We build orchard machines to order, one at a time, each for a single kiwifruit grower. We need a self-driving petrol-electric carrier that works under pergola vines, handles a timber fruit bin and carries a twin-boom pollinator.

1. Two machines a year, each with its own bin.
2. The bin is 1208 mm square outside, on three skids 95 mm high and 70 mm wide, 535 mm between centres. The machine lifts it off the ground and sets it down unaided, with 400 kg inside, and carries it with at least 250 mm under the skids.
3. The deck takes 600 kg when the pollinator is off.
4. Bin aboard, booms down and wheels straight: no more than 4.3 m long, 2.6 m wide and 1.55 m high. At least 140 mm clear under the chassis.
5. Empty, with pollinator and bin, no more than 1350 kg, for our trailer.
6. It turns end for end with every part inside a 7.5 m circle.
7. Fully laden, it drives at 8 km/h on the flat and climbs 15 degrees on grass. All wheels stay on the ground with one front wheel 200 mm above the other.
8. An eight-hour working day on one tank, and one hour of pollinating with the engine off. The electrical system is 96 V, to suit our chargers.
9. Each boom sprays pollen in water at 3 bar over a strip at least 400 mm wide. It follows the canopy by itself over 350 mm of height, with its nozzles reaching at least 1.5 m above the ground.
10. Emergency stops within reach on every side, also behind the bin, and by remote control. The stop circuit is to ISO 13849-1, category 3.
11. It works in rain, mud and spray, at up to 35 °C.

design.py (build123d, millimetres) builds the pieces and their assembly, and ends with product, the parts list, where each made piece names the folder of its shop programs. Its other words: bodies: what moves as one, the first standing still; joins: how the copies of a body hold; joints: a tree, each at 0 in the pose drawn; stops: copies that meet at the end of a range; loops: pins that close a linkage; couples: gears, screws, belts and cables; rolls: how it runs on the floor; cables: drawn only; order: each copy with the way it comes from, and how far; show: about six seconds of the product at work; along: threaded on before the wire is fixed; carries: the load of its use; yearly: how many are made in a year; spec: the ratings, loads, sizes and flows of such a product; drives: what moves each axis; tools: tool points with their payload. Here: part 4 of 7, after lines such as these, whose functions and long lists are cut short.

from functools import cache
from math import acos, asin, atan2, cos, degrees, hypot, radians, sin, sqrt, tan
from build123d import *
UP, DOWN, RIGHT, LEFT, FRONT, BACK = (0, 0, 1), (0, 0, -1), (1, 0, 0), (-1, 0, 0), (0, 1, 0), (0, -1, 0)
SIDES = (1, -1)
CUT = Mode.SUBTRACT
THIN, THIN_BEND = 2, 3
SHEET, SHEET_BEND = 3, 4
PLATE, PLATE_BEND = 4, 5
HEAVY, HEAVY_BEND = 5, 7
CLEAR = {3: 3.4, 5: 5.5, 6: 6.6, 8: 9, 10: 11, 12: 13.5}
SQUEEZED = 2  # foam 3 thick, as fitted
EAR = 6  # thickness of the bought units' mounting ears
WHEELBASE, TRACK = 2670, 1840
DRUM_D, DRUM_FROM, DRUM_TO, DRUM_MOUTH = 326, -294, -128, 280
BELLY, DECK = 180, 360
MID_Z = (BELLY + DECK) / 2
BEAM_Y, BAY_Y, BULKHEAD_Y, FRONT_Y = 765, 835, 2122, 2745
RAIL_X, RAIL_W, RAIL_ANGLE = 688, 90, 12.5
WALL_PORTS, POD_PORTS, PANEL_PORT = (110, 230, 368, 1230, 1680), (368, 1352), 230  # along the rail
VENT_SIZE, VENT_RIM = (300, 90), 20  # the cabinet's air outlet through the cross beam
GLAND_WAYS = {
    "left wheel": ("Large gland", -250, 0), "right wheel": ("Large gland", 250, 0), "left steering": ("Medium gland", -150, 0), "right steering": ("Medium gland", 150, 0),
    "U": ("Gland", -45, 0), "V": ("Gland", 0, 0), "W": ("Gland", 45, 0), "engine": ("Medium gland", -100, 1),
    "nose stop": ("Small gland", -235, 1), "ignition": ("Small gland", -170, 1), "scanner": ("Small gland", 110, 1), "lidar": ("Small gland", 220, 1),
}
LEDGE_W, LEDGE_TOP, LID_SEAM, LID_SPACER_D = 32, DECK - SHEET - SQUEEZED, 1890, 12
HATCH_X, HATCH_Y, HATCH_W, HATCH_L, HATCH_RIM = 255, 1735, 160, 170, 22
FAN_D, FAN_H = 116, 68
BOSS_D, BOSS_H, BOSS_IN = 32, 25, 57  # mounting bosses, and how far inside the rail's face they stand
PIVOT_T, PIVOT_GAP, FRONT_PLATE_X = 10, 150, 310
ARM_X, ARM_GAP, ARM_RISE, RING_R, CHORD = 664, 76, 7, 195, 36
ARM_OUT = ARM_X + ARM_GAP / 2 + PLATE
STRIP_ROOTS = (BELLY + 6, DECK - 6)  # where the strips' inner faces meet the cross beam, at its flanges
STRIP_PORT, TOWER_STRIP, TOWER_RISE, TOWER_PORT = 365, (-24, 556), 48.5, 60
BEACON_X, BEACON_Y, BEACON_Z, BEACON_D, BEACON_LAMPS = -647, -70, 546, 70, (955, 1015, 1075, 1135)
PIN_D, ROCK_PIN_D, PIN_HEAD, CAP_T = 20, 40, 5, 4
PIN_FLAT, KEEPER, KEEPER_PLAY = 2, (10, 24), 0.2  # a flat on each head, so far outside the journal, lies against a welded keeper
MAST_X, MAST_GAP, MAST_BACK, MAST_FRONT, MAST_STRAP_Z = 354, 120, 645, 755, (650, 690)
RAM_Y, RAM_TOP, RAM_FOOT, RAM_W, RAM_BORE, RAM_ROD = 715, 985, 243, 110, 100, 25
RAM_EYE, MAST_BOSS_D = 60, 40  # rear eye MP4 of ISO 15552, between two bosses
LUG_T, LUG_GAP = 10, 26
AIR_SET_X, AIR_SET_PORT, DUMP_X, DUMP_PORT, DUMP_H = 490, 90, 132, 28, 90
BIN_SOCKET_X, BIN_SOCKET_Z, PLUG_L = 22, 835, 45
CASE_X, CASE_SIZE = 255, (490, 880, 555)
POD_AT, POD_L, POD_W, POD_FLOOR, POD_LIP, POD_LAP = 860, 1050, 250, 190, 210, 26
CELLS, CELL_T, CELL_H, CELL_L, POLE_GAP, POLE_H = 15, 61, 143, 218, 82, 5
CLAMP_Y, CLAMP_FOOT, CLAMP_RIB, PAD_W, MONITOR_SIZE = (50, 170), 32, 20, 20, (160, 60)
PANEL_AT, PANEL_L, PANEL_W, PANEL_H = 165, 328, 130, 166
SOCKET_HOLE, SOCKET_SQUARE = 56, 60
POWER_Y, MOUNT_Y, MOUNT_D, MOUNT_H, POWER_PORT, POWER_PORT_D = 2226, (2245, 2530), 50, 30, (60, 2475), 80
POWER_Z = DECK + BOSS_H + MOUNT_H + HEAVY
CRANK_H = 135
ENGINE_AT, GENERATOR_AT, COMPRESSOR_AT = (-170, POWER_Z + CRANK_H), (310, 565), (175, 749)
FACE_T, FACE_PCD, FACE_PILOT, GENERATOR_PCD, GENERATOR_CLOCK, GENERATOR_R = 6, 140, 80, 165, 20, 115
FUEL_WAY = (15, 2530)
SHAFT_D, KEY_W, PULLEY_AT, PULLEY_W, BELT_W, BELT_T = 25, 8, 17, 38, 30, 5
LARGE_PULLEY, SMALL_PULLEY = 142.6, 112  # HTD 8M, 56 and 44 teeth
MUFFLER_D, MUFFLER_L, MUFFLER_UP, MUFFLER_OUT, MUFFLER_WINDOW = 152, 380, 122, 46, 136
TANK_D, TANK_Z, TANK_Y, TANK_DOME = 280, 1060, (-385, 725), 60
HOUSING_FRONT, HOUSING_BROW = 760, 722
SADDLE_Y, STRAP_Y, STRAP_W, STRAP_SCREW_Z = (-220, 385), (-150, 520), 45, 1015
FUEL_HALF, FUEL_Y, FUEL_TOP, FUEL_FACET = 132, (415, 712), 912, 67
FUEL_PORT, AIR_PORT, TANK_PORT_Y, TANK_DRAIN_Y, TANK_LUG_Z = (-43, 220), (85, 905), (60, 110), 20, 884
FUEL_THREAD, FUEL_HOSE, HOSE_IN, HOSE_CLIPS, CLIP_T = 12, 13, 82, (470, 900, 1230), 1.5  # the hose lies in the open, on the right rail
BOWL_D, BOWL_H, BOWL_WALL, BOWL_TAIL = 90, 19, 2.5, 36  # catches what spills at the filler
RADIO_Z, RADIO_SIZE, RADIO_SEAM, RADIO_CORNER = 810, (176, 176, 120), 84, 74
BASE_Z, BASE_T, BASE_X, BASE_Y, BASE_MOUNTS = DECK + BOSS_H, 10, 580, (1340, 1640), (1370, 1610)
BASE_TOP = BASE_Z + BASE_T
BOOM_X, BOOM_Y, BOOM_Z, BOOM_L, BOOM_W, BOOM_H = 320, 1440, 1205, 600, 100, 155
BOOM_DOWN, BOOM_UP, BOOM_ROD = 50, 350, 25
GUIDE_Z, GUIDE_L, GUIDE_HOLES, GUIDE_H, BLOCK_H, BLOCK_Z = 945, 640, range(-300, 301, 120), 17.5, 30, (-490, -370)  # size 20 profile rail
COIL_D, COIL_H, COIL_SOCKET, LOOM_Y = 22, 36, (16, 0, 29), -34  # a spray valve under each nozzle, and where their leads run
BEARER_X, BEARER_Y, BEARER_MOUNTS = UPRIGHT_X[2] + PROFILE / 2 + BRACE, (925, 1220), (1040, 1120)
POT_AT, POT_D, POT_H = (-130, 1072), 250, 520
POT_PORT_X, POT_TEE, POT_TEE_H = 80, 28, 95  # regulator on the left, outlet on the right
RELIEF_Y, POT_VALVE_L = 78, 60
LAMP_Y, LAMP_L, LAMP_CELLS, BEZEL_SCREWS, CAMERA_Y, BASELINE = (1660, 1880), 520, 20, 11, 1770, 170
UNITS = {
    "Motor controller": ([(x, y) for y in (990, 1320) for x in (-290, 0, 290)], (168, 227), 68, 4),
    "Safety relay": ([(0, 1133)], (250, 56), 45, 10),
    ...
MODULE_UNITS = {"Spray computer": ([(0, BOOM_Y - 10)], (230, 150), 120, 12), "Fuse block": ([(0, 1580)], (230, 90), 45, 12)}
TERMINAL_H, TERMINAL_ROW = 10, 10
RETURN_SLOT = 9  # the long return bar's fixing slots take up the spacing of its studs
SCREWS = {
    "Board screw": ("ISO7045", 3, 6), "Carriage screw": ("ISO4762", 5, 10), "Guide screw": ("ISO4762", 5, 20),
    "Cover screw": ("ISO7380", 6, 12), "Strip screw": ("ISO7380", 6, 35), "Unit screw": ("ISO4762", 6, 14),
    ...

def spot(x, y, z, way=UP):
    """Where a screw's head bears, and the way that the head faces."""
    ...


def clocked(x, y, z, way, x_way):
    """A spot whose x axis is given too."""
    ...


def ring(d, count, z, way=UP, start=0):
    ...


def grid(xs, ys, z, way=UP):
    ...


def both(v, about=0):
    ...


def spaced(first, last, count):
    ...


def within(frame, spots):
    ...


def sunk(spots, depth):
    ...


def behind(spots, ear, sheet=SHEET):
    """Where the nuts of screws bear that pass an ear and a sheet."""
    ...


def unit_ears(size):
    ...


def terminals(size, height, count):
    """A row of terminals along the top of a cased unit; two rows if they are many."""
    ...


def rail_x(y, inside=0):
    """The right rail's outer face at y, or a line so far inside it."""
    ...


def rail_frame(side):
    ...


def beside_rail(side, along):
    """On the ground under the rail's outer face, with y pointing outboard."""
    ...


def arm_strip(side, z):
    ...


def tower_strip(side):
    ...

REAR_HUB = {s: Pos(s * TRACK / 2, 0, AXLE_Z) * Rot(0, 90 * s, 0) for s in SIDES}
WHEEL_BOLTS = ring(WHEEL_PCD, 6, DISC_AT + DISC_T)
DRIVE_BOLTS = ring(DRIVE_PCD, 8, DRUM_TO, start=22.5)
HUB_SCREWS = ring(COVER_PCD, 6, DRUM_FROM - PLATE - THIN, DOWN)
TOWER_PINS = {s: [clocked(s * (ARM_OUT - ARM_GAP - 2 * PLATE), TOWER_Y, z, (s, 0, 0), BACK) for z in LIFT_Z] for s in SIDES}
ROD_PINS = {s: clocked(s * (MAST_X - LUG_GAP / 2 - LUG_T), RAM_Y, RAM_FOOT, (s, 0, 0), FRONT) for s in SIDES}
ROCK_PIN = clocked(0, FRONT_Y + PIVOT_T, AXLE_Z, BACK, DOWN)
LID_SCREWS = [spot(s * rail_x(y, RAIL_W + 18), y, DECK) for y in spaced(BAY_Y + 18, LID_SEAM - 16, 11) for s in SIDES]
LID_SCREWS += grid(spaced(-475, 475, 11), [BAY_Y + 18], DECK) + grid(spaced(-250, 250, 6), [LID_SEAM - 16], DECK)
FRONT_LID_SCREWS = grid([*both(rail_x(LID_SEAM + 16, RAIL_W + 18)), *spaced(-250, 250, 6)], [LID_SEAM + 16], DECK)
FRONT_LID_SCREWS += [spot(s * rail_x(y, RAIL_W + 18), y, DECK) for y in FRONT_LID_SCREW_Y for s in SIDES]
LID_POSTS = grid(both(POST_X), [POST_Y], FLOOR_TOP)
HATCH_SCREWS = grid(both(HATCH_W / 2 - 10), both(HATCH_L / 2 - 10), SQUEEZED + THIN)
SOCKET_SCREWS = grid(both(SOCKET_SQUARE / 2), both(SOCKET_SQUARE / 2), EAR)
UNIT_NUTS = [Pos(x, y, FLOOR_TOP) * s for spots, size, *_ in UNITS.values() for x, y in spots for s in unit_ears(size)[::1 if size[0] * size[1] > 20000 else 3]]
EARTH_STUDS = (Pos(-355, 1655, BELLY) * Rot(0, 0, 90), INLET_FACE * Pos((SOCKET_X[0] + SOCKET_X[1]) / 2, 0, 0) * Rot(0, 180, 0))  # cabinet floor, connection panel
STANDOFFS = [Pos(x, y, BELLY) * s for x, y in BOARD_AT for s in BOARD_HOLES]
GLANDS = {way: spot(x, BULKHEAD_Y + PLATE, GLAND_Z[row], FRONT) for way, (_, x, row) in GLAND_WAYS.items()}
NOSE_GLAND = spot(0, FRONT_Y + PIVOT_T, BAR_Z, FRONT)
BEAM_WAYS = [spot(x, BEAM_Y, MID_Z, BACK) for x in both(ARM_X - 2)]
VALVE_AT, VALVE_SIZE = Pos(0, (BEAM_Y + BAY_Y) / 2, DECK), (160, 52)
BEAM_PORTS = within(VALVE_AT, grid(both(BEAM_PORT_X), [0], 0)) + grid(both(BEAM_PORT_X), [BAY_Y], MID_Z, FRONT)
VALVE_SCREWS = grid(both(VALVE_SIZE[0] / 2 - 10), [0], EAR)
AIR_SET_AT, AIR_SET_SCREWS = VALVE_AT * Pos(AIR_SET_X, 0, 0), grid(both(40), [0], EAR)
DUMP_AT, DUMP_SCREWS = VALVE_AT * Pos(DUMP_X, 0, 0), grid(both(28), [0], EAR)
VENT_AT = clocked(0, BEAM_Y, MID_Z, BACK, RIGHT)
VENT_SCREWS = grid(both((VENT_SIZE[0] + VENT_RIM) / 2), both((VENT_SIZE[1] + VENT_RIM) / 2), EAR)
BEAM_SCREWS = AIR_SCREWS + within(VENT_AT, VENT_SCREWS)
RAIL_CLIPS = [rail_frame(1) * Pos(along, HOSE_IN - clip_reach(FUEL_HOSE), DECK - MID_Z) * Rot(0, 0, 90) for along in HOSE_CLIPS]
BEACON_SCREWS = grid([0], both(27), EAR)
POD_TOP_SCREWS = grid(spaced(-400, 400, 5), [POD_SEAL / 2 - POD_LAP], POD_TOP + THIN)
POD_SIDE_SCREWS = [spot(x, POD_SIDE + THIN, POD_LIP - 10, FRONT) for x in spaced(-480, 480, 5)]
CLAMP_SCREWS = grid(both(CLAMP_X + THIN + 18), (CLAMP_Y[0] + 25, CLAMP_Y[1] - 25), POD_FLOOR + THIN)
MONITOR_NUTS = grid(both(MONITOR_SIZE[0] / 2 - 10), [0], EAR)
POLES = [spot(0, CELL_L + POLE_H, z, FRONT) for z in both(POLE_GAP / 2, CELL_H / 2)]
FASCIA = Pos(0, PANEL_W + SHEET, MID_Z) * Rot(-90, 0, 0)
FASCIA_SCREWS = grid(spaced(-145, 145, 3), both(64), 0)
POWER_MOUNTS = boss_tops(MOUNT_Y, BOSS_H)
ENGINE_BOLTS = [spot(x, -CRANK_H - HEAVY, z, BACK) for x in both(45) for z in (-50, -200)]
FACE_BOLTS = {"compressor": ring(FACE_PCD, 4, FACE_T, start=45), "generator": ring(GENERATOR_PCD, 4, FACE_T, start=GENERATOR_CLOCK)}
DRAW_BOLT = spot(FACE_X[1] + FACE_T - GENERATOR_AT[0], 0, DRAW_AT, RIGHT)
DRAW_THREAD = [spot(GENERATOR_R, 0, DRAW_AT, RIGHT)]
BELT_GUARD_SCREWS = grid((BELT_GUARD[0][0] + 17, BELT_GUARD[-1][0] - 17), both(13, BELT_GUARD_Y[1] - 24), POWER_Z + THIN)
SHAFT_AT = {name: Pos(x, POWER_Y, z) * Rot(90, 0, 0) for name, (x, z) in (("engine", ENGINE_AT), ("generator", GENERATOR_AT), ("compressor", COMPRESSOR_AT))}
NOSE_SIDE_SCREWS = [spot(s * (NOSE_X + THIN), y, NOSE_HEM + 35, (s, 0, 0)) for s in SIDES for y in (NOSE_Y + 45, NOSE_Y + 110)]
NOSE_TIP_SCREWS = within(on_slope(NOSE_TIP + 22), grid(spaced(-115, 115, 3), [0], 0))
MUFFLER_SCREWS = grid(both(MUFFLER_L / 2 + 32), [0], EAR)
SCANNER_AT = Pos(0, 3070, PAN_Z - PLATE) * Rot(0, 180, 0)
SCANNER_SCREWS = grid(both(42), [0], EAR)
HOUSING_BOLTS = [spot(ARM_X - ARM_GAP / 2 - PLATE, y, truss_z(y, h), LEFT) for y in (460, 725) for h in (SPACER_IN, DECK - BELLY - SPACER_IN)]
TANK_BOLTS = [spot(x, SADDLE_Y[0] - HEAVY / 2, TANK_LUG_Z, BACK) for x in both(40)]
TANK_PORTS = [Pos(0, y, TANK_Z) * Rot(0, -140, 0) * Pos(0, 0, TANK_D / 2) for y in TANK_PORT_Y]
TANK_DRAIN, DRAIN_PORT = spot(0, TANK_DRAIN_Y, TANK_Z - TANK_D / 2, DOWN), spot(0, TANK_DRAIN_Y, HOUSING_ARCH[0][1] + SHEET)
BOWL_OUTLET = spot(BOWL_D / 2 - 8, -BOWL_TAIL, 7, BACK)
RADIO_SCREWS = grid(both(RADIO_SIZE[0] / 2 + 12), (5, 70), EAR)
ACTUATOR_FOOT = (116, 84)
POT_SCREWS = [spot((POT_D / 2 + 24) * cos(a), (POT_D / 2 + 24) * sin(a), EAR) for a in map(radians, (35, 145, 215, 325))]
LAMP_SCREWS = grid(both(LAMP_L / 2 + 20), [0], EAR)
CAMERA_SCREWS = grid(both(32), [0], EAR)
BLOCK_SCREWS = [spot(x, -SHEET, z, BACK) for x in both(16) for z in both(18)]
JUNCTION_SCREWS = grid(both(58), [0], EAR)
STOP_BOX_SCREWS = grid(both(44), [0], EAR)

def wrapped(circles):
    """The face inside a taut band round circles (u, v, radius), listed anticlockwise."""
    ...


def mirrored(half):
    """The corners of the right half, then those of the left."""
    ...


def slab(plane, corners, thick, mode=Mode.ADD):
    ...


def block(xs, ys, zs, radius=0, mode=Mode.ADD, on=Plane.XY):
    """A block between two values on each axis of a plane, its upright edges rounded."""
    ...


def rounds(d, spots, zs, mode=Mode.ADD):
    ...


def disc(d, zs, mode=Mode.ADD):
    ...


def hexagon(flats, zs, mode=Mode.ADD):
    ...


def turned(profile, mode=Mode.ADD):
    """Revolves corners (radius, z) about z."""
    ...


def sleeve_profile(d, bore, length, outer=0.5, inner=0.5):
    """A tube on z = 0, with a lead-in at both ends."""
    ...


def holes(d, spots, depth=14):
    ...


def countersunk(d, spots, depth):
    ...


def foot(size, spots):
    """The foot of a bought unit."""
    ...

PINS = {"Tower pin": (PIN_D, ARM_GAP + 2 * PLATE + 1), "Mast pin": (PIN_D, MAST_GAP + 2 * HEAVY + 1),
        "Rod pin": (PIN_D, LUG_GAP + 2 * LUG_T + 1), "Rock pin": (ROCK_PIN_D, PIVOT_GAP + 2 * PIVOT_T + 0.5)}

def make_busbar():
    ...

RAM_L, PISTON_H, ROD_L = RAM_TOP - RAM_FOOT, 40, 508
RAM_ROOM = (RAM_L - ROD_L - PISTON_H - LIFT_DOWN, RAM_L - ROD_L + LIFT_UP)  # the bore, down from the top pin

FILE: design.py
RAM_PORTS = [clocked(0, RAM_W / 2 + 10, z, FRONT, RIGHT) for z in (-68, -RAM_ROOM[1] - 18)]
PORT_THREAD, PORT_PITCH, PORT_VALVE_H = 21, 1.81, 22  # G1/2
SENSOR_X, SENSOR_H, SENSOR_Z = -32, 12, (-RAM_ROOM[1] - 25, -55)  # screwed to both end caps
SENSOR_SCREWS = [spot(SENSOR_X, RAM_W / 2 + SHEET, z, FRONT) for z in SENSOR_Z]


def make_lift_cylinder():
    top, end = -45, -RAM_ROOM[1] - 40
    with BuildPart() as part:
        block(both(RAM_W / 2 - 2), both(RAM_W / 2 - 2), (end, top), 26)
        for z in (top - 45, end):
            block(both(RAM_W / 2), both(RAM_W / 2), (z, z + 45), 10)
        rounds(12, grid(both(44.5), both(44.5), 0), (end, top))
        block(both(22), (top, 22), both(RAM_EYE / 2), 0, on=Plane.YZ)
        rounds(28, RAM_PORTS, (-10, 0))
        holes(PORT_THREAD, RAM_PORTS, 12)
        holes(5, sunk(SENSOR_SCREWS, SHEET), 10)
        holes(PIN_D, [spot(0, 0, 0, RIGHT)], MAST_GAP)
        disc(RAM_BORE, (-RAM_ROOM[1], -RAM_ROOM[0]), CUT)
        disc(RAM_ROD + 0.1, (end, -RAM_ROOM[1]), CUT)
    return part.part


def make_lift_rod():
    with BuildPart() as part:
        rounds(46, [spot(0, 0, 0, RIGHT)], both(LUG_GAP / 2 - 0.5))
        disc(RAM_ROD - 1, (10, 40))
        disc(RAM_ROD, (40, ROD_L))
        disc(RAM_BORE - 0.1, (ROD_L, ROD_L + PISTON_H))
        holes(PIN_D, [spot(0, 0, 0, RIGHT)], LUG_GAP)
    return part.part


def make_port_valve():
    """Pilot check valve and meter-out throttle, in a cylinder's port."""
    with BuildPart() as part:
        disc(PORT_THREAD, (-10, 0))
        hexagon(27, (0, PORT_VALVE_H))
        rounds(12, [spot(0, 0, PORT_VALVE_H / 2, RIGHT)], (-28, 22))  # throttle screw and pilot port
    return part.part


def make_lift_sensor():
    """Reads the piston's magnet through the barrel, over the whole stroke."""
    (low, high), y = SENSOR_Z, RAM_W / 2
    with BuildPart() as part:
        block(both(7, SENSOR_X), (y, y + SHEET), (low - 7, high + 7))
        block(both(7, SENSOR_X), (y, y + SENSOR_H), (low + 10, high - 10))
        holes(CLEAR[5], SENSOR_SCREWS)
    return part.part


def make_air_set():
    """Water separator and pressure regulator, on their bracket."""
    with BuildPart() as part:
        foot((100, 50), AIR_SET_SCREWS)
        block(both(25), (-25, -22), (EAR, AIR_SET_PORT))
        block(both(25), (-25, 22), both(20, AIR_SET_PORT), 3)
        turned([(0, 12), (5, 12), (5, 20), (19, 20, 8), (19, AIR_SET_PORT + 24), (16, AIR_SET_PORT + 55, 3), (0, AIR_SET_PORT + 55)])  # bowl and knob
        rounds(36, [spot(0, 22, AIR_SET_PORT, FRONT)], (0, 14))  # gauge
        holes(8, [spot(0, 0, AIR_SET_PORT, RIGHT)], 30)
    return part.part


def make_dump_valve():
    """Shuts the receiver off and vents all that lies beyond, when its coil is dead or its knob is turned."""
    with BuildPart() as part:
        foot((76, 48), DUMP_SCREWS)
        block(both(18), both(22), (EAR, 52), 3)
        block(both(14), (-20, 8), (52, DUMP_H), 4)  # coil
        rounds(24, [spot(0, 22, 36, FRONT)], (0, 16))  # lockable knob
        rounds(12, [Pos(0, 15, 52)], (0, 28))  # silencer
        holes(8, [spot(0, 0, DUMP_PORT, RIGHT)], 20)
    return part.part


def make_lift_valve():
    with BuildPart() as part:
        foot(VALVE_SIZE, VALVE_SCREWS)
        block(both(58), both(24), (EAR, 36), 2)
        for x in (-38, 0, 38):
            block(both(17, x), both(22), (36, 68), 3)
    return part.part


THRUST_L, THRUST_TOP = 520, 735  # the actuator's rod, and the top of its barrel
THRUST_FOOT = BOOM_Z - BASE_TOP - THRUST_L


def make_boom_actuator():
    with BuildPart() as part:
        foot(ACTUATOR_FOOT, unit_ears(ACTUATOR_FOOT))
        block(both(36), (-112, 36), (EAR, 70), 12)
        block(both(31), both(31), (70, THRUST_TOP), 8)
        rounds(64, [Pos(0, -74, 0)], (70, 260))  # servo motor with brake and encoder
        disc(46, (THRUST_FOOT - BOOM_DOWN, THRUST_FOOT + BOOM_UP + 30), CUT)
        disc(BOOM_ROD + 0.1, (THRUST_FOOT, THRUST_TOP), CUT)
    return part.part


def make_boom_rod():
    with BuildPart() as part:
        disc(BOOM_ROD, (-THRUST_L, 0))
        disc(45.9, (-THRUST_L, 30 - THRUST_L))
        holes(10, [Pos()], 22)
    return part.part


def guide_section(play):
    return mirrored([(10 + play, 0), (10 + play, -8 - play), (7.5 + play, -10), (7.5 + play, -12), (10 + play, -14 + play), (10 + play, -GUIDE_H - play)])


def make_guide_rail():
    with BuildPart() as part:
        slab(Plane.XY.offset(-GUIDE_L / 2), guide_section(0), GUIDE_L)
        with Locations(*[spot(0, -GUIDE_H, z, BACK) for z in GUIDE_HOLES]):
            CounterBoreHole(3, 4.75, 8.5)
    return part.part


def make_guide_block():
    with BuildPart() as part:
        block(both(22), (0, BLOCK_H - 4.6), both(38.5), 2)
        slab(Plane.XY.offset(-40), [(x, y + BLOCK_H) for x, y in guide_section(0.05)], 80, CUT)
        holes(5, sunk(BLOCK_SCREWS, SHEET), 9)
    return part.part


# ---------------------------------------------------------------- power unit; z runs out along each shaft

def shaft_room():
    disc(32.1, (-30, 10), CUT)
    disc(61, (-100.5, -29.5), CUT)


def make_shaft():
    end = PULLEY_AT + PULLEY_W - 1
    with BuildPart() as part:
        turned([(0, -100), (30, -100), (30, -30), (16, -30), (16, PULLEY_AT), (SHAFT_D / 2 - 0.01, PULLEY_AT), (SHAFT_D / 2 - 0.01, end), (0, end)])
        block(both(KEY_W / 2 - 0.01), (8, SHAFT_D / 2 + 3), (PULLEY_AT + 2, end - 2))
        holes(8, [Pos(0, 0, end)], 16)
    return part.part


def make_engine():
    with BuildPart() as part:
        block(both(115), (-CRANK_H, 105), (-250, 0), 30)
        block(both(165), (-CRANK_H + 12, 190), (-345, -250), 110)  # fan shroud
        disc(210, (-357, -345))
        block(both(80), (105, 290), (-290, -110), 30)  # carburettor and air cleaner
        for lean in both(45):
            bank = Plane(Rot(0, 0, lean) * Pos(0, 0, -120) * Rot(-90, 0, 0))
            block(both(48), both(55), (60, 275), 16, on=bank)
            for z in range(140, 221, 20):
                block(both(66), both(72), (z, z + 6), 20, on=bank)
        shaft_room()
        holes(10, sunk(ENGINE_BOLTS, HEAVY), 20)
    return part.part


def make_generator():
    with BuildPart() as part:
        turned([(0, 4), (FACE_PILOT / 2, 4), (FACE_PILOT / 2, 0), (105, 0), (105, -15), (GENERATOR_R, -20), (GENERATOR_R, -170), (95, -200), (0, -200)])
        block(both(35), (100, 140), (-150, -70), 5)  # terminal box
        shaft_room()
        holes(8, sunk(FACE_BOLTS["generator"], FACE_T), 14)
        holes(8, DRAW_THREAD, 22)
    return part.part

def make_compressor():
    with BuildPart() as part:
        turned([(0, 4), (FACE_PILOT / 2, 4), (FACE_PILOT / 2, 0), (80, 0), (80, -16), (62, -22), (62, -170), (0, -170)])
        bank = Plane(Pos(0, 0, -110) * Rot(-90, 0, 0))
        block(both(38), both(45), (40, 185), 12, on=bank)
        for z in range(85, 146, 20):
            block(both(52), both(58), (z, z + 6), 14, on=bank)
        disc(130, (-200, -170))  # fan cowl
        rounds(22, ring(84, 8, -200), (0, 20), CUT)
        shaft_room()
        holes(8, sunk(FACE_BOLTS["compressor"], FACE_T), 14)
    return part.part


def make_pulley(d, flange=0):
    # Pulleys and belt are plain at the pitch line, without their teeth
    rim = (PULLEY_W - BELT_W) / 2 - 1
    with BuildPart() as part:
        disc(d, (0, PULLEY_W))
        if flange:
            rounds(d + 2 * flange, [Pos(), Pos(0, 0, PULLEY_W - rim)], (0, rim))
        Hole(SHAFT_D / 2)
        block(both(KEY_W / 2), (0, SHAFT_D / 2 + 3.3), (0, PULLEY_W), mode=CUT)
    return part.part


def make_belt():
    wheels = [(*ENGINE_AT, LARGE_PULLEY / 2), (*GENERATOR_AT, SMALL_PULLEY / 2), (*COMPRESSOR_AT, LARGE_PULLEY / 2)]
    with BuildPart() as part:
        with BuildSketch(Plane.XZ):
            add(wrapped([(x, z, r + BELT_T) for x, z, r in wheels]))
            add(wrapped(wheels), mode=CUT)
        extrude(amount=BELT_W / 2, both=True)
    return part.part


def make_muffler():
    axis = [spot(0, 0, MUFFLER_OUT, RIGHT)]
    with BuildPart() as part:
        rounds(MUFFLER_D, axis, both(MUFFLER_L / 2))
        fillet(part.edges().filter_by(GeomType.CIRCLE), 8)
        block(both(MUFFLER_L / 2 + 45), both(20), (0, EAR), 8)
        rounds(42, axis, (0, MUFFLER_L / 2 + 14))
        rounds(36, axis, (MUFFLER_L / 2 - 40, MUFFLER_L), CUT)
        holes(CLEAR[6], MUFFLER_SCREWS, 8)
    return part.part


# ---------------------------------------------------------------- tanks

TANK_AT = Pos(0, sum(TANK_Y) / 2, TANK_Z) * Rot(90, 0, 0)
TANK_THREADS, TANK_BOSS = within(TANK_AT.inverse(), sunk(TANK_BOLTS, HEAVY)), 22
DRAIN_AT = TANK_DRAIN * Pos(0, 0, TANK_BOSS)


def make_air_tank():
    half = (TANK_Y[1] - TANK_Y[0]) / 2
    with BuildPart() as part:
        for wall, mode in ((0, Mode.ADD), (SHEET, CUT)):
            with BuildSketch(Plane.XZ):
                with BuildLine():
                    r, dome = TANK_D / 2 - wall, TANK_DOME - wall
                    EllipticalCenterArc((0, half - TANK_DOME), r, dome, start_angle=0, arc_size=90)
                    EllipticalCenterArc((0, TANK_DOME - half), r, dome, start_angle=-90, arc_size=90)
                    Line((r, TANK_DOME - half), (r, half - TANK_DOME))
                    Line((0, wall - half), (0, half - wall))
                make_face()
            revolve(axis=Axis.Z, mode=mode)
        for z in both(half - TANK_DOME):  # the domes' weld seams
            turned([(TANK_D / 2 - 1, z - 6), (TANK_D / 2 + 1.5, z - 2), (TANK_D / 2 + 1.5, z + 2), (TANK_D / 2 - 2, z + 6)])
        runs = [TANK_Y[0] + TANK_DOME, *(edge for y in STRAP_Y for edge in both(STRAP_W, y)), TANK_Y[1] - TANK_DOME]
        for start, end in zip(runs[::2], runs[1::2]):  # the shell's long seam, dressed flat under the straps
            slab(Plane(TANK_AT.inverse() * Pos(0, start, TANK_Z) * Rot(90, 0, 0)), mirrored([(7, TANK_D / 2 - 1.5), (2, TANK_D / 2 + 1.2)]), start - end)
        ports = within(TANK_AT.inverse(), [*TANK_PORTS, TANK_DRAIN])  # inlet, outlet with relief valve, and drain at the lowest point
        rounds(26, ports, (-2, TANK_BOSS))
        holes(12, ports, TANK_BOSS + 1)
        lug = TANK_AT.inverse() * Pos(0, SADDLE_Y[0] + HEAVY / 2, 0) * Rot(90, 0, 0)  # its fixed foot
        slab(Plane(lug), mirrored([(56, TANK_LUG_Z - 14, 6), (56, TANK_Z - 126.5), (0, TANK_Z - TANK_D / 2 + 2)]), -12)
        holes(8, TANK_THREADS)
    return part.part


DRAIN_L = 70


def make_drain_valve():
    with BuildPart() as part:
        disc(12, (-12, 0))
        hexagon(19, (0, 8))
        turned([(0, 8), (18, 8), (18, DRAIN_L - 12, 8), (3, DRAIN_L - 12), (3, DRAIN_L), (0, DRAIN_L)])
        Hole(2)
    return part.part


COCK_AT = HOUSING_FRONT - FUEL_Y[1] + 4  # its spanner flats stand outside the housing
COCK_COIL, COCK_TAIL = spot(0, 52, COCK_AT + 26, FRONT), spot(0, 42, COCK_AT + 54, FRONT)


def make_fuel_cock():
    """Hand cock, solenoid valve and filter bowl in one body; y is up."""
    with BuildPart() as part:
        disc(FUEL_THREAD, (-15, 0))
        disc(21, (0, COCK_AT))
        hexagon(22, (COCK_AT, COCK_AT + 10))
        block(both(18), both(18), (COCK_AT + 10, COCK_AT + 68), 4)
        rounds(26, [COCK_COIL], (-40, 0))
        rounds(8, [COCK_TAIL], (-30, 0))
        rounds(26, [spot(0, -16, COCK_AT + 50, BACK)], (0, 22))  # bowl
        block((-26, -17), (-5, 40), (COCK_AT + 16, COCK_AT + 26), 2)  # lever
        disc(6, (-15, COCK_AT + 60), CUT)
        holes(5, [COCK_TAIL], 42)
    return part.part


def make_filler_neck():
    with BuildPart() as part:
        turned([(21, 0), (28, 0), (28, 10), (26, 10), (26, 28), (21, 28)])
    return part.part


def make_spill_bowl():
    """Stretched over the filler neck; x points down the slope, to its drain."""
    r = BOWL_D / 2
    with BuildPart() as part:
        turned([(27.7, 0), (r, 0), (r, BOWL_H), (r - BOWL_WALL, BOWL_H), (r - BOWL_WALL, BOWL_WALL), (31, BOWL_WALL), (31, 9), (27.7, 9)])
        rounds(11, [BOWL_OUTLET], (-20, 0))
        holes(7, [BOWL_OUTLET], 24)
    return part.part


def make_fuel_cap():
    with BuildPart() as part:
        with BuildSketch(Plane.XY.offset(12)):
            Circle(36)
            with PolarLocations(41, 10):
                Circle(8, mode=CUT)
        extrude(amount=26)
        disc(52, (12, 28), CUT)
    return part.part


POT_TAILS = grid([POT_PORT_X], both(POT_TEE / 2), POT_H + POT_TEE_H)
POT_RELIEF, POT_INLET = Pos(0, RELIEF_Y, POT_H + 4), clocked(-POT_PORT_X, -22, POT_H + 30, BACK, UP)


def make_pollen_pot():
    r = POT_D / 2
    with BuildPart() as part:
        turned([(0, 0), (r, 0), (r, POT_H - 30), (r + 10, POT_H - 30), (r + 10, POT_H - 18), (r - 10, POT_H - 14), (40, POT_H), (0, POT_H)])
        turned([(0, 3), (r - 2, 3), (r - 2, POT_H - 22), (0, POT_H - 8)], CUT)
        rounds(18, ring(POT_D + 16, 6, POT_H), (-45, 8))  # lid clamps
        rounds(56, [Pos(0, 0, POT_H)], (-4, 100))  # air motor of the stirrer
        disc(10, (40, POT_H))
        block(both(60), both(1.5), (25, 55))  # its paddle
        rounds(26, grid(both(POT_PORT_X), [0], POT_H), (-10, 60))
        rounds(40, [spot(-POT_PORT_X - 10, 0, POT_H + 40, LEFT)], (0, 18))  # the air regulator's gauge
        rounds(22, [POT_RELIEF, POT_INLET], (-16, 0))
        holes(6, [Pos(-POT_PORT_X, 0, POT_H)], 35)
        holes(6, [POT_RELIEF, POT_INLET], 24)
        holes(12, [POT_RELIEF, POT_INLET], 12)
        rounds(14, [Pos(POT_PORT_X, 0, 0)], (10, POT_H))  # dip tube, under the outlet tap and its tee
        block(both(11, POT_PORT_X), both(POT_TEE / 2 + 11), (POT_H + 55, POT_H + 75), 5)
        rounds(12, POT_TAILS, (-25, 0))
        rounds(10, [Pos(POT_PORT_X, 0, 0)], (10, POT_H + 68), CUT)
        rounds(10, [spot(POT_PORT_X, 0, POT_H + 65, FRONT)], both(POT_TEE / 2 + 5), CUT)
        holes(8, POT_TAILS, 30)
        rounds(52, sunk(POT_SCREWS, EAR), (0, EAR))
        holes(CLEAR[6], POT_SCREWS, 7)
    return part.part


def make_relief_valve():
    with BuildPart() as part:
        disc(12, (-10, 0))
        hexagon(19, (0, 8))
        disc(16, (8, 44))
        disc(6, (44, 50))
        disc(20, (50, 56))  # pulled to vent the pot by hand
        disc(6, (-10, 12), CUT)  # up to the seat
    return part.part


def make_pot_valve():
    """A hand slide valve that shuts and vents; its tee, with x toward the branch, feeds the stirrer."""
    with BuildPart() as part:
        disc(12, (-10, POT_VALVE_L))
        hexagon(17, (0, 18))
        disc(26, (26, POT_VALVE_L - 10))
        rounds(10, [spot(0, 0, 10, RIGHT)], (0, 16))
        Hole(3)
    return part.part


# ---------------------------------------------------------------- electrics

def make_cell():
    with BuildPart() as part:
        block(both(CELL_T / 2), (0, CELL_H), (-CELL_L, 0), 5, on=Plane.XZ)
        rounds(20, POLES, (-POLE_H, 0))
        holes(8, POLES, 16)
    return part.part


def make_cable_lug():
    with BuildPart() as part:
        block((-12, 30), both(12), (0, SHEET), 5)
        Hole(4.2)
    return part.part


def make_pack_fuse():
    with BuildPart() as part:
        add(make_busbar())
        block(both(17), both(13), (SHEET, 16), 3)
    return part.part


def make_cell_monitor():
    with BuildPart() as part:
        foot(MONITOR_SIZE, MONITOR_NUTS)
        block(both(MONITOR_SIZE[0] / 2 - 20), both(MONITOR_SIZE[1] / 2 - 2), (EAR, 18), 4)
    return part.part


def make_earth_lug():
    with BuildPart() as part:
        block((-6, 22), both(6), (0, THIN), 4)
        Hole(3.2)
    return part.part


def make_unit(name):
    """A cased unit on a foot, with a row of keyed sockets on top."""
    _, size, height, count = (UNITS | MODULE_UNITS)[name]
    x, y = size[0] / 2, size[1] / 2
    with BuildPart() as part:
        foot(size, unit_ears(size))
        block(both(x - 20), both(y - 2), (EAR, height), 5) if x > y else block(both(x - 2), both(y - 20), (EAR, height), 5)
        rounds(16, terminals(size, height, count), (0, TERMINAL_H))
        with Locations(*terminals(size, height + TERMINAL_H / 2, count)):
            Box(*((3, 20) if x > y else (20, 3)), TERMINAL_H)
    return part.part


def make_return_bar():
    with BuildPart() as part:
        add(make_unit("Return bar"))
        with BuildSketch(Plane.XY.offset(EAR)):
            with Locations([(ear.position.X, ear.position.Y) for ear in unit_ears(UNITS["Return bar"][1])]):
                SlotOverall(RETURN_SLOT, CLEAR[6])
        extrude(amount=-EAR, mode=CUT)
    return part.part


def make_button():
    with BuildPart() as part:
        turned([(0, 12), (11, 12), (11, 10), (15, 9), (15, 0), (11, 0), (11, -16), (10, -16), (10, -45), (0, -45)])
    return part.part


def make_selector():
    with BuildPart() as part:
        add(make_button())
        block(both(3), both(13), (10, 26), 2)
    return part.part


def make_mushroom():
    with BuildPart() as part:
        add(make_button())
        turned([(0, 12), (11, 12), (11, 20), (20, 22), (20, 32, 6), (0, 34)])
    return part.part


def make_bin_socket():
    with BuildPart() as part:
        turned([(0, 4), (9, 4), (9, 16), (15, 16), (15, 0), (11, 0), (11, -16), (9, -16), (9, -30), (0, -30)])
    return part.part


def make_bin_plug():
    with BuildPart() as part:
        turned([(0, 4), (9, 4), (9, 16), (13, 16), (13, PLUG_L - 10), (6, PLUG_L), (0, PLUG_L)])
    return part.part


def make_filter_fan():
    """Draws air under its rain hood and through a filter mat, and blows it into the cabinet."""
    x, y, z = HATCH_W / 2 - 18, HATCH_L / 2 - 18, SQUEEZED + THIN
    with BuildPart() as part:
        block(both(HATCH_W / 2), both(HATCH_L / 2), (SQUEEZED, z), 6)
        block(both(x), both(y), (z, FAN_H), 10)
        chamfer(part.edges().group_by(Axis.Z)[-1], 3)
        disc(FAN_D, (0, FAN_H - 4), CUT)
        for h in range(FAN_H - 38, FAN_H - 10, 10):  # louvres
            block(both(x), both(y - 15), (h, h + 7), mode=CUT)
        disc(45, (SQUEEZED, 28))  # motor, on its struts
        block(both(x), both(3), (SQUEEZED, z + 3))
        holes(CLEAR[6], HATCH_SCREWS)
    return part.part


def make_outlet_filter():
    w, h = VENT_SIZE
    with BuildPart() as part:
        foot((w + 2 * VENT_RIM, h + 2 * VENT_RIM), VENT_SCREWS)
        block(both(w / 2), both(h / 2 + 4), (EAR, 14), 6)
        with BuildSketch():
            with GridLocations(w / 3 - 2, h / 8, 3, 8):
                Rectangle(w / 3 - 6, h / 8 - 2.5)
        extrude(amount=14, mode=CUT)
    return part.part


def make_button_nut():
    with BuildPart() as part:
        hexagon(27, (0, 6))
        Hole(11)
    return part.part


def make_isolator():
    with BuildPart() as part:
        foot((SOCKET_SQUARE + 16, SOCKET_SQUARE + 16), SOCKET_SCREWS)
        disc(SOCKET_HOLE - 1, (-50, 20))
        block(both(30), both(8), (20, 42), 6)
    return part.part


def make_socket():
    with BuildPart() as part:
        foot((SOCKET_SQUARE + 16, SOCKET_SQUARE + 16), SOCKET_SCREWS)
        disc(SOCKET_HOLE - 1, (-22, 38))
        disc(44, (14, 38), CUT)
        block(both(3), (18, 23), (14, 38))  # key
    return part.part


def make_mains_socket():
    with BuildPart() as part:
        add(make_socket())
        disc(SOCKET_HOLE + 4, (38, 44))  # sprung lid
    return part.part


def make_beacon_pole():
    z = BEACON_LAMPS[0] - BEACON_Z
    with BuildPart() as part:
        foot((40, 72), BEACON_SCREWS)
        turned([(0, 0), (12.5, 0), (12.5, z - 34), (BEACON_D / 2, z - 20), (BEACON_D / 2, z), (0, z)])
        disc(20, (EAR, z - 36), CUT)
    return part.part


def make_beacon_lamp():
    with BuildPart() as part:
        turned(sleeve_profile(BEACON_D, 40, BEACON_LAMPS[1] - BEACON_LAMPS[0], 2))
    return part.part


def make_beacon_cap():
    with BuildPart() as part:
        turned([(0, 0), (BEACON_D / 2, 0), (BEACON_D / 2, 12, 5), (0, 12)])
    return part.part


def make_radio():
    w, h, deep = RADIO_SIZE
    with BuildPart() as part:
        block(both(w / 2), both(h / 2), (0, RADIO_SEAM), 12)
        block(both(w / 2 - 2), both(h / 2 - 2), (RADIO_SEAM, RADIO_SEAM + 2), 10)  # the cover's seam
        block(both(w / 2), both(h / 2), (RADIO_SEAM + 2, deep), 12)
        corners = grid(both(RADIO_CORNER), both(RADIO_CORNER), deep)
        holes(13, corners, 6)
        rounds(9, corners, (-6, -2))  # the cover's screws
        sounder = spot(w / 2, 26, RADIO_SEAM / 2, RIGHT)
        rounds(40, [sounder], (0, 4))
        holes(28, sunk([sounder], -4), 3)
        block(both(w / 2 + 22), (-8, 83), (0, EAR), 6)
        rounds(20, [spot(x, -h / 2, deep / 2, BACK) for x in both(22)], (0, 30))  # aerial and plug
        holes(CLEAR[6], RADIO_SCREWS)
    return part.part


def make_radio_lid():
    w, h, deep = RADIO_SIZE
    with BuildPart() as part:
        block(both(w / 2 - 24), both(h / 2 - 12), (deep, deep + 10), 8)
        rounds(14, [Pos(0, 52, deep + 10)], (0, 3))  # status lamp
    return part.part


def make_stop_box():
    with BuildPart() as part:
        block(both(54), both(12), (0, EAR), 5)
        block(both(34), both(34), (0, 52), 6)
        countersunk(4, STOP_BOX_SCREWS, EAR)
    return part.part


def make_stop_button():
    with BuildPart() as part:
        turned([(0, 52), (13, 52), (13, 64), (20, 66), (20, 76, 6), (0, 78)])
    return part.part


def make_lidar():
    with BuildPart() as part:
        turned([(0, 0), (51.5, 0), (51.5, 19), (50, 19), (50, 57), (51.5, 57), (51.5, 72, 4), (0, 72)])
        holes(6.35, [Pos()], 10)
    return part.part


def make_scanner():
    with BuildPart() as part:
        foot((104, 60), SCANNER_SCREWS)
        block(both(30), both(30), (EAR, 48), 5)
        turned([(0, 48), (27, 48), (24, 87, 4), (0, 87)])
    return part.part


def make_light_bar():
    with BuildPart() as part:
        slab(Plane.YZ.offset(-LAMP_L / 2), mirrored([(22, 38, 6), (41, 68, 6), (41, 112, 3)]), LAMP_L)
        for s in SIDES:
            block(sorted((s * LAMP_L / 2, s * (LAMP_L / 2 + 5))), both(18), (0, 80))
            block(sorted((s * LAMP_L / 2, s * (LAMP_L / 2 + 32))), both(18), (0, EAR))
        rounds(13, [spot(s * (LAMP_L / 2 + 5), 0, 64, (s, 0, 0)) for s in SIDES], (0, 5))  # the brackets' pivot screws
        rounds(5, grid(spaced(*both(LAMP_L / 2 - 15), BEZEL_SCREWS), both(34.5), 112), (0, 2))
        holes(CLEAR[6], LAMP_SCREWS)
    return part.part


def make_light_lens():
    with BuildPart() as part:
        block(both(LAMP_L / 2 - 12), both(30), (112, 115), 4)
        rounds(20, grid(spaced(*both(LAMP_L / 2 - 28), LAMP_CELLS), both(13), 115), (-1.5, 0), CUT)  # the diodes' cells
    return part.part


def make_camera():
    with BuildPart() as part:
        foot((84, 44), CAMERA_SCREWS)
        block(both(22), both(22), (EAR, 70), 4)
        turned([(0, 70), (17, 70), (17, 100), (20, 102), (20, 115), (16, 115), (14, 111), (0, 111)])
    return part.part


def make_junction_box():
    with BuildPart() as part:
        foot((136, 24), JUNCTION_SCREWS)
        block(both(48), both(50), (0, 55), 10)
        chamfer(part.edges().group_by(Axis.Z)[-1], 4)
    return part.part


def make_spray_valve():
    """Screws into the manifold under its nozzle; the coil turns on the stem, so that the socket faces the loom."""
    reach, _, z = COIL_SOCKET
    with BuildPart() as part:
        disc(COIL_D, (0, COIL_H))
        hexagon(14, (COIL_H, COIL_H + 6))
        block((0, reach), both(5), both(5, z))
        disc(8, (-8, 0))
        disc(3, (-19, -8))  # needle, drawn open: 1 off the nozzle's seat
    return part.part


def make_nozzle():
    with BuildPart() as part:
        disc(8, (-12, 0))
        hexagon(12, (0, 5))
        Hole(0.5)
    return part.part


def make_manifold_plug():
    with BuildPart() as part:
        disc(12, (-12, 0))
        hexagon(17, (0, 6))
    return part.part


def make_hose_tail():
    with BuildPart() as part:
        disc(12, (-10, 26))
        hexagon(17, (0, 6))
        Hole(4)
    return part.part


def make_supply_case():
    w, length, h = CASE_SIZE
    with BuildPart() as part:
        block(both(w / 2 - 10), both(length / 2 - 10), (0, h - 45), 30)
        block(both(w / 2), both(length / 2), (h - 45, h), 36)
        chamfer(part.edges().group_by(Axis.Z)[-1], 14)
        block(both(w / 2 - 14), both(length / 2 - 14), (4, h - 20), 26, CUT)
    return part.part


# ---------------------------------------------------------------- where each copy goes, in the order of assembly

places, bodies, joins, groups = {}, {"chassis": []}, [], []


class Bench:
    """A fixture on which copies are put together, each from the way it comes."""

    def __init__(self, name, body="chassis", frame=Pos()):
        self.name, self.body, self.frame, self.steps = name, body, frame, []

    def copy(self, piece, at, body=None):
        places.setdefault(piece, []).append(self.frame * at)
        name = f"{piece}-{len(places[piece])}"
        bodies.setdefault(body or self.body, []).append(name)
        return name

    def step(self, names, way, travel, then=()):
        """then: further moves on the way out."""
        turned_by_frame = lambda move: [round(v, 5) for v in (self.frame * Pos(Vector(move))).position - self.frame.position]
        way = Vector(way).normalized()
        course = {"path": [turned_by_frame(move) for move in (way * travel, *then)]} if then else {"from": turned_by_frame(way), "travel": travel}
        self.steps.append({"put": list(names), **course})

    def put(self, piece, at=Pos(), way=UP, travel=400, weld=(), body=None, then=(), nuts=(), studs=()):
        """nuts, studs: where these are clinched into it beforehand."""
        if nuts or studs:
            anvil = Bench(f"{piece.lower()} with nuts {len(groups)}", self.body, self.frame)
            name = anvil.put(piece, at)
            anvil.drive("Clinch nut", nuts, 10, press=name)
            joins.extend([anvil.put("Stud", stud, -Plane(stud).z_dir, 20), name, "press"] for stud in studs)
            self.fit(anvil, way, travel, then)
        else:
            name = self.copy(piece, at, body)
            self.step([name], way, travel, then)
        joins.extend([name, other, "weld"] for other in weld)  # MIG on steel, TIG on aluminium
        return name

    def drive(self, piece, spots, travel=None, body=None, press=None, then=()):
        """Screws, bushes and the like, each along its own axis."""
        ways, names = {}, [self.copy(piece, at, body) for at in spots]
        for name, at in zip(names, spots):
            ways.setdefault(tuple(round(v, 5) for v in Plane(at).z_dir), []).append(name)
        for way, some in ways.items():
            self.step(some, way, travel or SCREWS[piece][2] + 5, then)
        joins.extend([name, press, "press"] for name in names if press)
        return names

    def unit(self, parts, way=UP, travel=400):
        """The parts (piece, place, body) of one bought unit."""
        names = [self.copy(*part) for part in parts]
        self.step(names, way, travel)
        return names

    def fit(self, bench, way=UP, travel=1200, then=()):
        groups.append({"group": bench.name, "steps": bench.steps})
        self.step([f"@{bench.name}"], way, travel, then)

    def keeper(self, pin, at, plate, piece="Pin keeper"):
        """Welded beside the place of a pin's head."""
        self.put(piece, at * Pos(PINS[pin][0] / 2 + PIN_FLAT + KEEPER_PLAY, 0, 0), -Plane(at).z_dir, 10, [plate])

    def pin(self, piece, at, cap="Pin cap", body=None):
        """A headed pin, and the cap and bolt that keep it in."""
        way, length = Plane(at).z_dir, PINS[piece][1]
        self.put(piece, at, -way, length + 10, body=body)
        self.put(cap, at * Pos(0, 0, length), way, 10, body=body)
        self.drive("M8 bolt", [at * Pos(0, 0, length + CAP_T)], body=body)


HAND = {1: "right", -1: "left"}
line = Bench("line")
drives, pod_seats = {}, {}


def earth(bench, stud):
    way = Plane(stud).z_dir
    bench.put("Earth lug", stud * Pos(0, 0, SHEET), way, 20)
    bench.put("Lock nut", stud * Pos(0, 0, SHEET + THIN), way, 20)


def hub_housing(bench, hub, welded_to):
    way = Plane(hub).z_dir
    drum = bench.put("Hub drum", hub, way, 400, welded_to)
    bench.put("Motor plate", hub, way, 100, [drum])
    return drum


def wheel_drive(bench, hub, name):
    """Motor, gearbox and cover of one hub."""
    way, wheel, rotor_body = Plane(hub).z_dir, f"{name} wheel", f"{name} rotor"
    bench.put("Drum grommet", hub, -Plane(hub).y_dir, DRUM_D / 2, then=[-way * 200])
    parts = [("Drive gearbox", hub), ("Drive hub", hub, wheel), ("Drive motor", hub), ("Drive rotor", hub, rotor_body), ("Park brake", hub), ("Drive encoder", hub)]
    drives[name] = bench.unit(parts, -way, 340)
    bench.drive("M10 bolt", within(hub, DRIVE_BOLTS))
    bench.put("Hub cover", hub, -way, 40)
    bench.drive("Cover screw", within(hub, HUB_SCREWS))


def road_wheel(bench, hub, name):
    way, wheel = Plane(hub).z_dir, f"{name} wheel"
    tread = bench.frame.inverse() * Pos((bench.frame * hub).position) * Rot(0, 90, 0)  # the lugs point forward on both sides
    drives[name] += bench.unit([("Rim", hub, wheel), ("Tyre", tread, wheel)], way, 320)
    bench.drive("Wheel bolt", within(hub, WHEEL_BOLTS), body=wheel)


def weld_chassis():
    beam = line.put("Cross beam", nuts=behind(BEAM_SCREWS, EAR))
    for s in SIDES:
        line.put("Beam cap", Pos(s * (ARM_OUT - SHEET / 2), (BEAM_Y + BAY_Y) / 2, MID_Z), (s, 0, 0), 50, [beam])
    # A second cap stands inside the beam behind each inner arm plate
    diaphragms = [line.put("Beam cap", Pos(s * (ARM_X - (ARM_GAP + PLATE) / 2), (BEAM_Y + BAY_Y) / 2, MID_Z), FRONT, 80, [beam]) for s in SIDES]
    back = line.put("Beam wall", Pos(0, BAY_Y, MID_Z), FRONT, 50, [beam, *diaphragms])
    rail_nuts = {s: behind(within(beside_rail(s, POD_AT), POD_TOP_SCREWS), THIN + SQUEEZED) + behind(RAIL_CLIPS, 0) * (s > 0) for s in SIDES}
    rails = {s: line.put(f"{HAND[s].title()} rail", rail_frame(s), FRONT, 50, [back], nuts=rail_nuts[s]) for s in SIDES}
    walls = [line.put("Rail wall", rail_frame(s) * Pos(0, s * (RAIL_W - SHEET / 2), 0), UP, 200, [rails[s], back]) for s in SIDES]
    floor = line.put("Cabinet floor", Pos(), DOWN, 50, [back, *walls], studs=[*sunk(UNIT_NUTS, EAR + SHEET), *sunk(LID_POSTS, SHEET), EARTH_STUDS[0]])
    bulkhead = line.put("Bulkhead", Pos(), UP, 200, [floor, *walls], nuts=behind(NOSE_SIDE_SCREWS, THIN, PLATE))
    ledge = line.put("Deck ledge", Pos(0, 0, LEDGE_TOP - SHEET), UP, 200, [back, *walls], nuts=behind(LID_SCREWS + FRONT_LID_SCREWS, SHEET + SQUEEZED))
    line.put("Rear pivot plate", Pos(0, FRONT_Y - PIVOT_GAP, 0), UP, 200, walls)
    front = line.put("Front plate", Pos(0, FRONT_Y, 0), FRONT, 50, [*walls, *rails.values()])
    line.keeper("Rock pin", ROCK_PIN, front)
    line.put("Nose pan", Pos(), FRONT, 50, [front], nuts=behind(NOSE_TIP_SCREWS, SHEET, PLATE) + behind(within(SCANNER_AT, SCANNER_SCREWS), EAR, PLATE))
    for s in SIDES:
        for z, way in ((DECK + SHEET / 2, UP), (BELLY - SHEET / 2, DOWN)):
            line.put("Corner gusset", Pos(0, 0, z) * Rot(0, 180 * (s < 0), 0), way, 50, [beam, rails[s]])
        for y in (*BEARER_MOUNTS, *BASE_MOUNTS, *MOUNT_Y):
            line.put("Mount boss", Pos(s * rail_x(y, BOSS_IN), y, DECK), UP, 50, [rails[s]])
        line.put("Buffer seat", Pos(s * rail_x(WHEELBASE, BOSS_IN), WHEELBASE, DECK) * Rot(0, 0, 90 - s * (90 - RAIL_ANGLE)), UP, 50, [rails[s]])
        lugs = [line.put("Ram lug", Pos(s * x, RAM_Y, RAM_FOOT), BACK, 50, [beam]) for x in both((LUG_GAP + LUG_T) / 2, MAST_X)]
        line.keeper("Rod pin", ROD_PINS[s], lugs[0])
        arm = Bench(f"{HAND[s]} rear arm")
        inner = arm.put("Inner arm plate", Pos(s * (ARM_X - (ARM_GAP + PLATE) / 2), 0, 0), nuts=behind(within(REAR_HUB[s], HUB_SCREWS), THIN, PLATE))
        for at in TOWER_PINS[s]:
            arm.keeper("Tower pin", at, inner)
        drum = hub_housing(arm, REAR_HUB[s], [inner])
        strips = [arm.put(piece, arm_strip(s, z), (s, 0, 0), 200, [inner, drum]) for piece, z in zip(("Lower arm strip", "Arm strip"), STRIP_ROOTS)]
        strips.append(arm.put("Tower strip", tower_strip(s), (s, 0, 0), 200, [inner]))
        if s < 0:
            strips.append(arm.put("Beacon plate", Pos(-ARM_X, BEACON_Y, BEACON_Z), LEFT, 200, [inner]))
        for at in sunk(HOUSING_BOLTS, PLATE + ARM_GAP) * (s > 0):
            arm.put("Arm spacer", at, RIGHT, 100, [inner])
        outer = arm.put("Outer arm plate", Pos(s * (ARM_OUT - PLATE / 2), 0, 0), (s, 0, 0), 200, [drum, *strips])
        if s > 0:
            arm.put("Housing stay", Pos(), UP, 100, [strips[2]])
        line.fit(arm, BACK, 200)
        joins.extend([beam, plate, "weld"] for plate in (inner, outer, *strips[:2]))
        pod = beside_rail(s, POD_AT)
        tray = line.put("Pod tray", pod, Plane(pod).y_dir, 100, [rails[s]], nuts=within(pod, behind(POD_SIDE_SCREWS, THIN + SQUEEZED) + behind(CLAMP_SCREWS, THIN)))
        line.put("Cell stop", pod, UP, 400, [tray])
        pod_seats[s] = rails[s], tray
    panel = Bench("panel box", frame=beside_rail(1, PANEL_AT))
    box = panel.put("Panel box", nuts=behind(within(FASCIA, FASCIA_SCREWS), SHEET))
    plates = [panel.put("Panel plate", Pos(0, 0, MID_Z + s * (PANEL_H - SHEET) / 2), (0, 0, s), 50, [box]) for s in SIDES]
    line.fit(panel, Plane(panel.frame).y_dir, 100)
    joins.extend([rails[1], piece, "weld"] for piece in (box, *plates))
    for s in SIDES:
        line.drive("Grommet", [rail_frame(s) * spot(u, s * RAIL_W, 0, (0, s, 0)) for u in WALL_PORTS], 20)
        line.drive("Grommet", [rail_frame(s) * spot(u, 0, 0, (0, -s, 0)) for u in POD_PORTS + (PANEL_PORT,) * (s > 0)], 20)
        line.drive("Grommet", [arm_strip(s, STRIP_ROOTS[1]) * Pos(0, -STRIP_PORT, SHEET)], 20)
    line.drive("Small grommet", [*BEAM_PORTS, tower_strip(-1) * Pos(0, TOWER_PORT, SHEET)], 20)
    for way, (gland, *_) in GLAND_WAYS.items():
        line.drive(gland, [GLANDS[way]], 20)
    line.drive("Small gland", [NOSE_GLAND], 20)
    line.drive("Outlet filter", [VENT_AT], 20)
    line.drive("Unit screw", within(VENT_AT, VENT_SCREWS))
    line.drive("Hose clip", RAIL_CLIPS, 20)
    line.drive("Cover screw", sunk(RAIL_CLIPS, -CLIP_T))
    line.drive("Beam grommet", BEAM_WAYS, 20)
    for at in STANDOFFS:
        joins.append([line.put("Standoff", at, DOWN, 20), floor, "press"])
    for s in SIDES:
        wheel_drive(line, REAR_HUB[s], f"rear {HAND[s]}")
        road_wheel(line, REAR_HUB[s], f"rear {HAND[s]}")

def fit_power_unit():
    line.drive("Engine mount", POWER_MOUNTS, 30)
    plate = Bench("power plate")
    bed = plate.put("Power plate", nuts=behind(BELT_GUARD_SCREWS, THIN, HEAVY))
    plate.put("Power rib", way=DOWN, weld=[bed])
    plate.put("Face plate", weld=[bed])
    plate.drive("Engine grommet", [Pos(*POWER_PORT, POWER_Z)], 20)
    plate.drive("Fuel grommet", [Pos(*FUEL_WAY, POWER_Z)], 20)
    line.fit(plate, UP, 200)
    line.drive("Short M10 bolt", sunk(POWER_MOUNTS, -MOUNT_H - HEAVY))
    for name, way in (("generator", FRONT), ("compressor", FRONT), ("engine", UP)):
        at = SHAFT_AT[name]
        drives[name] = line.unit([(name.title(), at), (f"{name.title()} shaft", at, f"{name} shaft")], way, 500 if way == UP else 80)
        line.drive(*(("Short M10 bolt", within(at, ENGINE_BOLTS)) if name == "engine" else ("M8 bolt", within(at, FACE_BOLTS[name]))))
    for name, at in SHAFT_AT.items():
        body = f"{name} shaft"
        drives[name].append(line.put("Small pulley" if name == "generator" else "Large pulley", at * Pos(0, 0, PULLEY_AT), BACK, 60, body=body))
        line.put("Pin cap", at * Pos(0, 0, PULLEY_AT + PULLEY_W), BACK, 10, body=body)
        line.drive("M8 bolt", [at * Pos(0, 0, PULLEY_AT + PULLEY_W + CAP_T)], body=body)
    line.steps.append({"put": [line.copy("Belt", Pos(0, POWER_Y - PULLEY_AT - PULLEY_W / 2, 0))], "in_place": "wound"})  # slid onto the plain pulleys with the generator slid in
    line.drive("Draw bolt", [SHAFT_AT["generator"] * DRAW_BOLT])
    guard = Bench("belt guard")
    guard.put("Guard front", Pos(), FRONT, 50, [guard.put("Belt guard")])
    line.fit(guard, UP, 600)
    line.drive("Cover screw", BELT_GUARD_SCREWS)
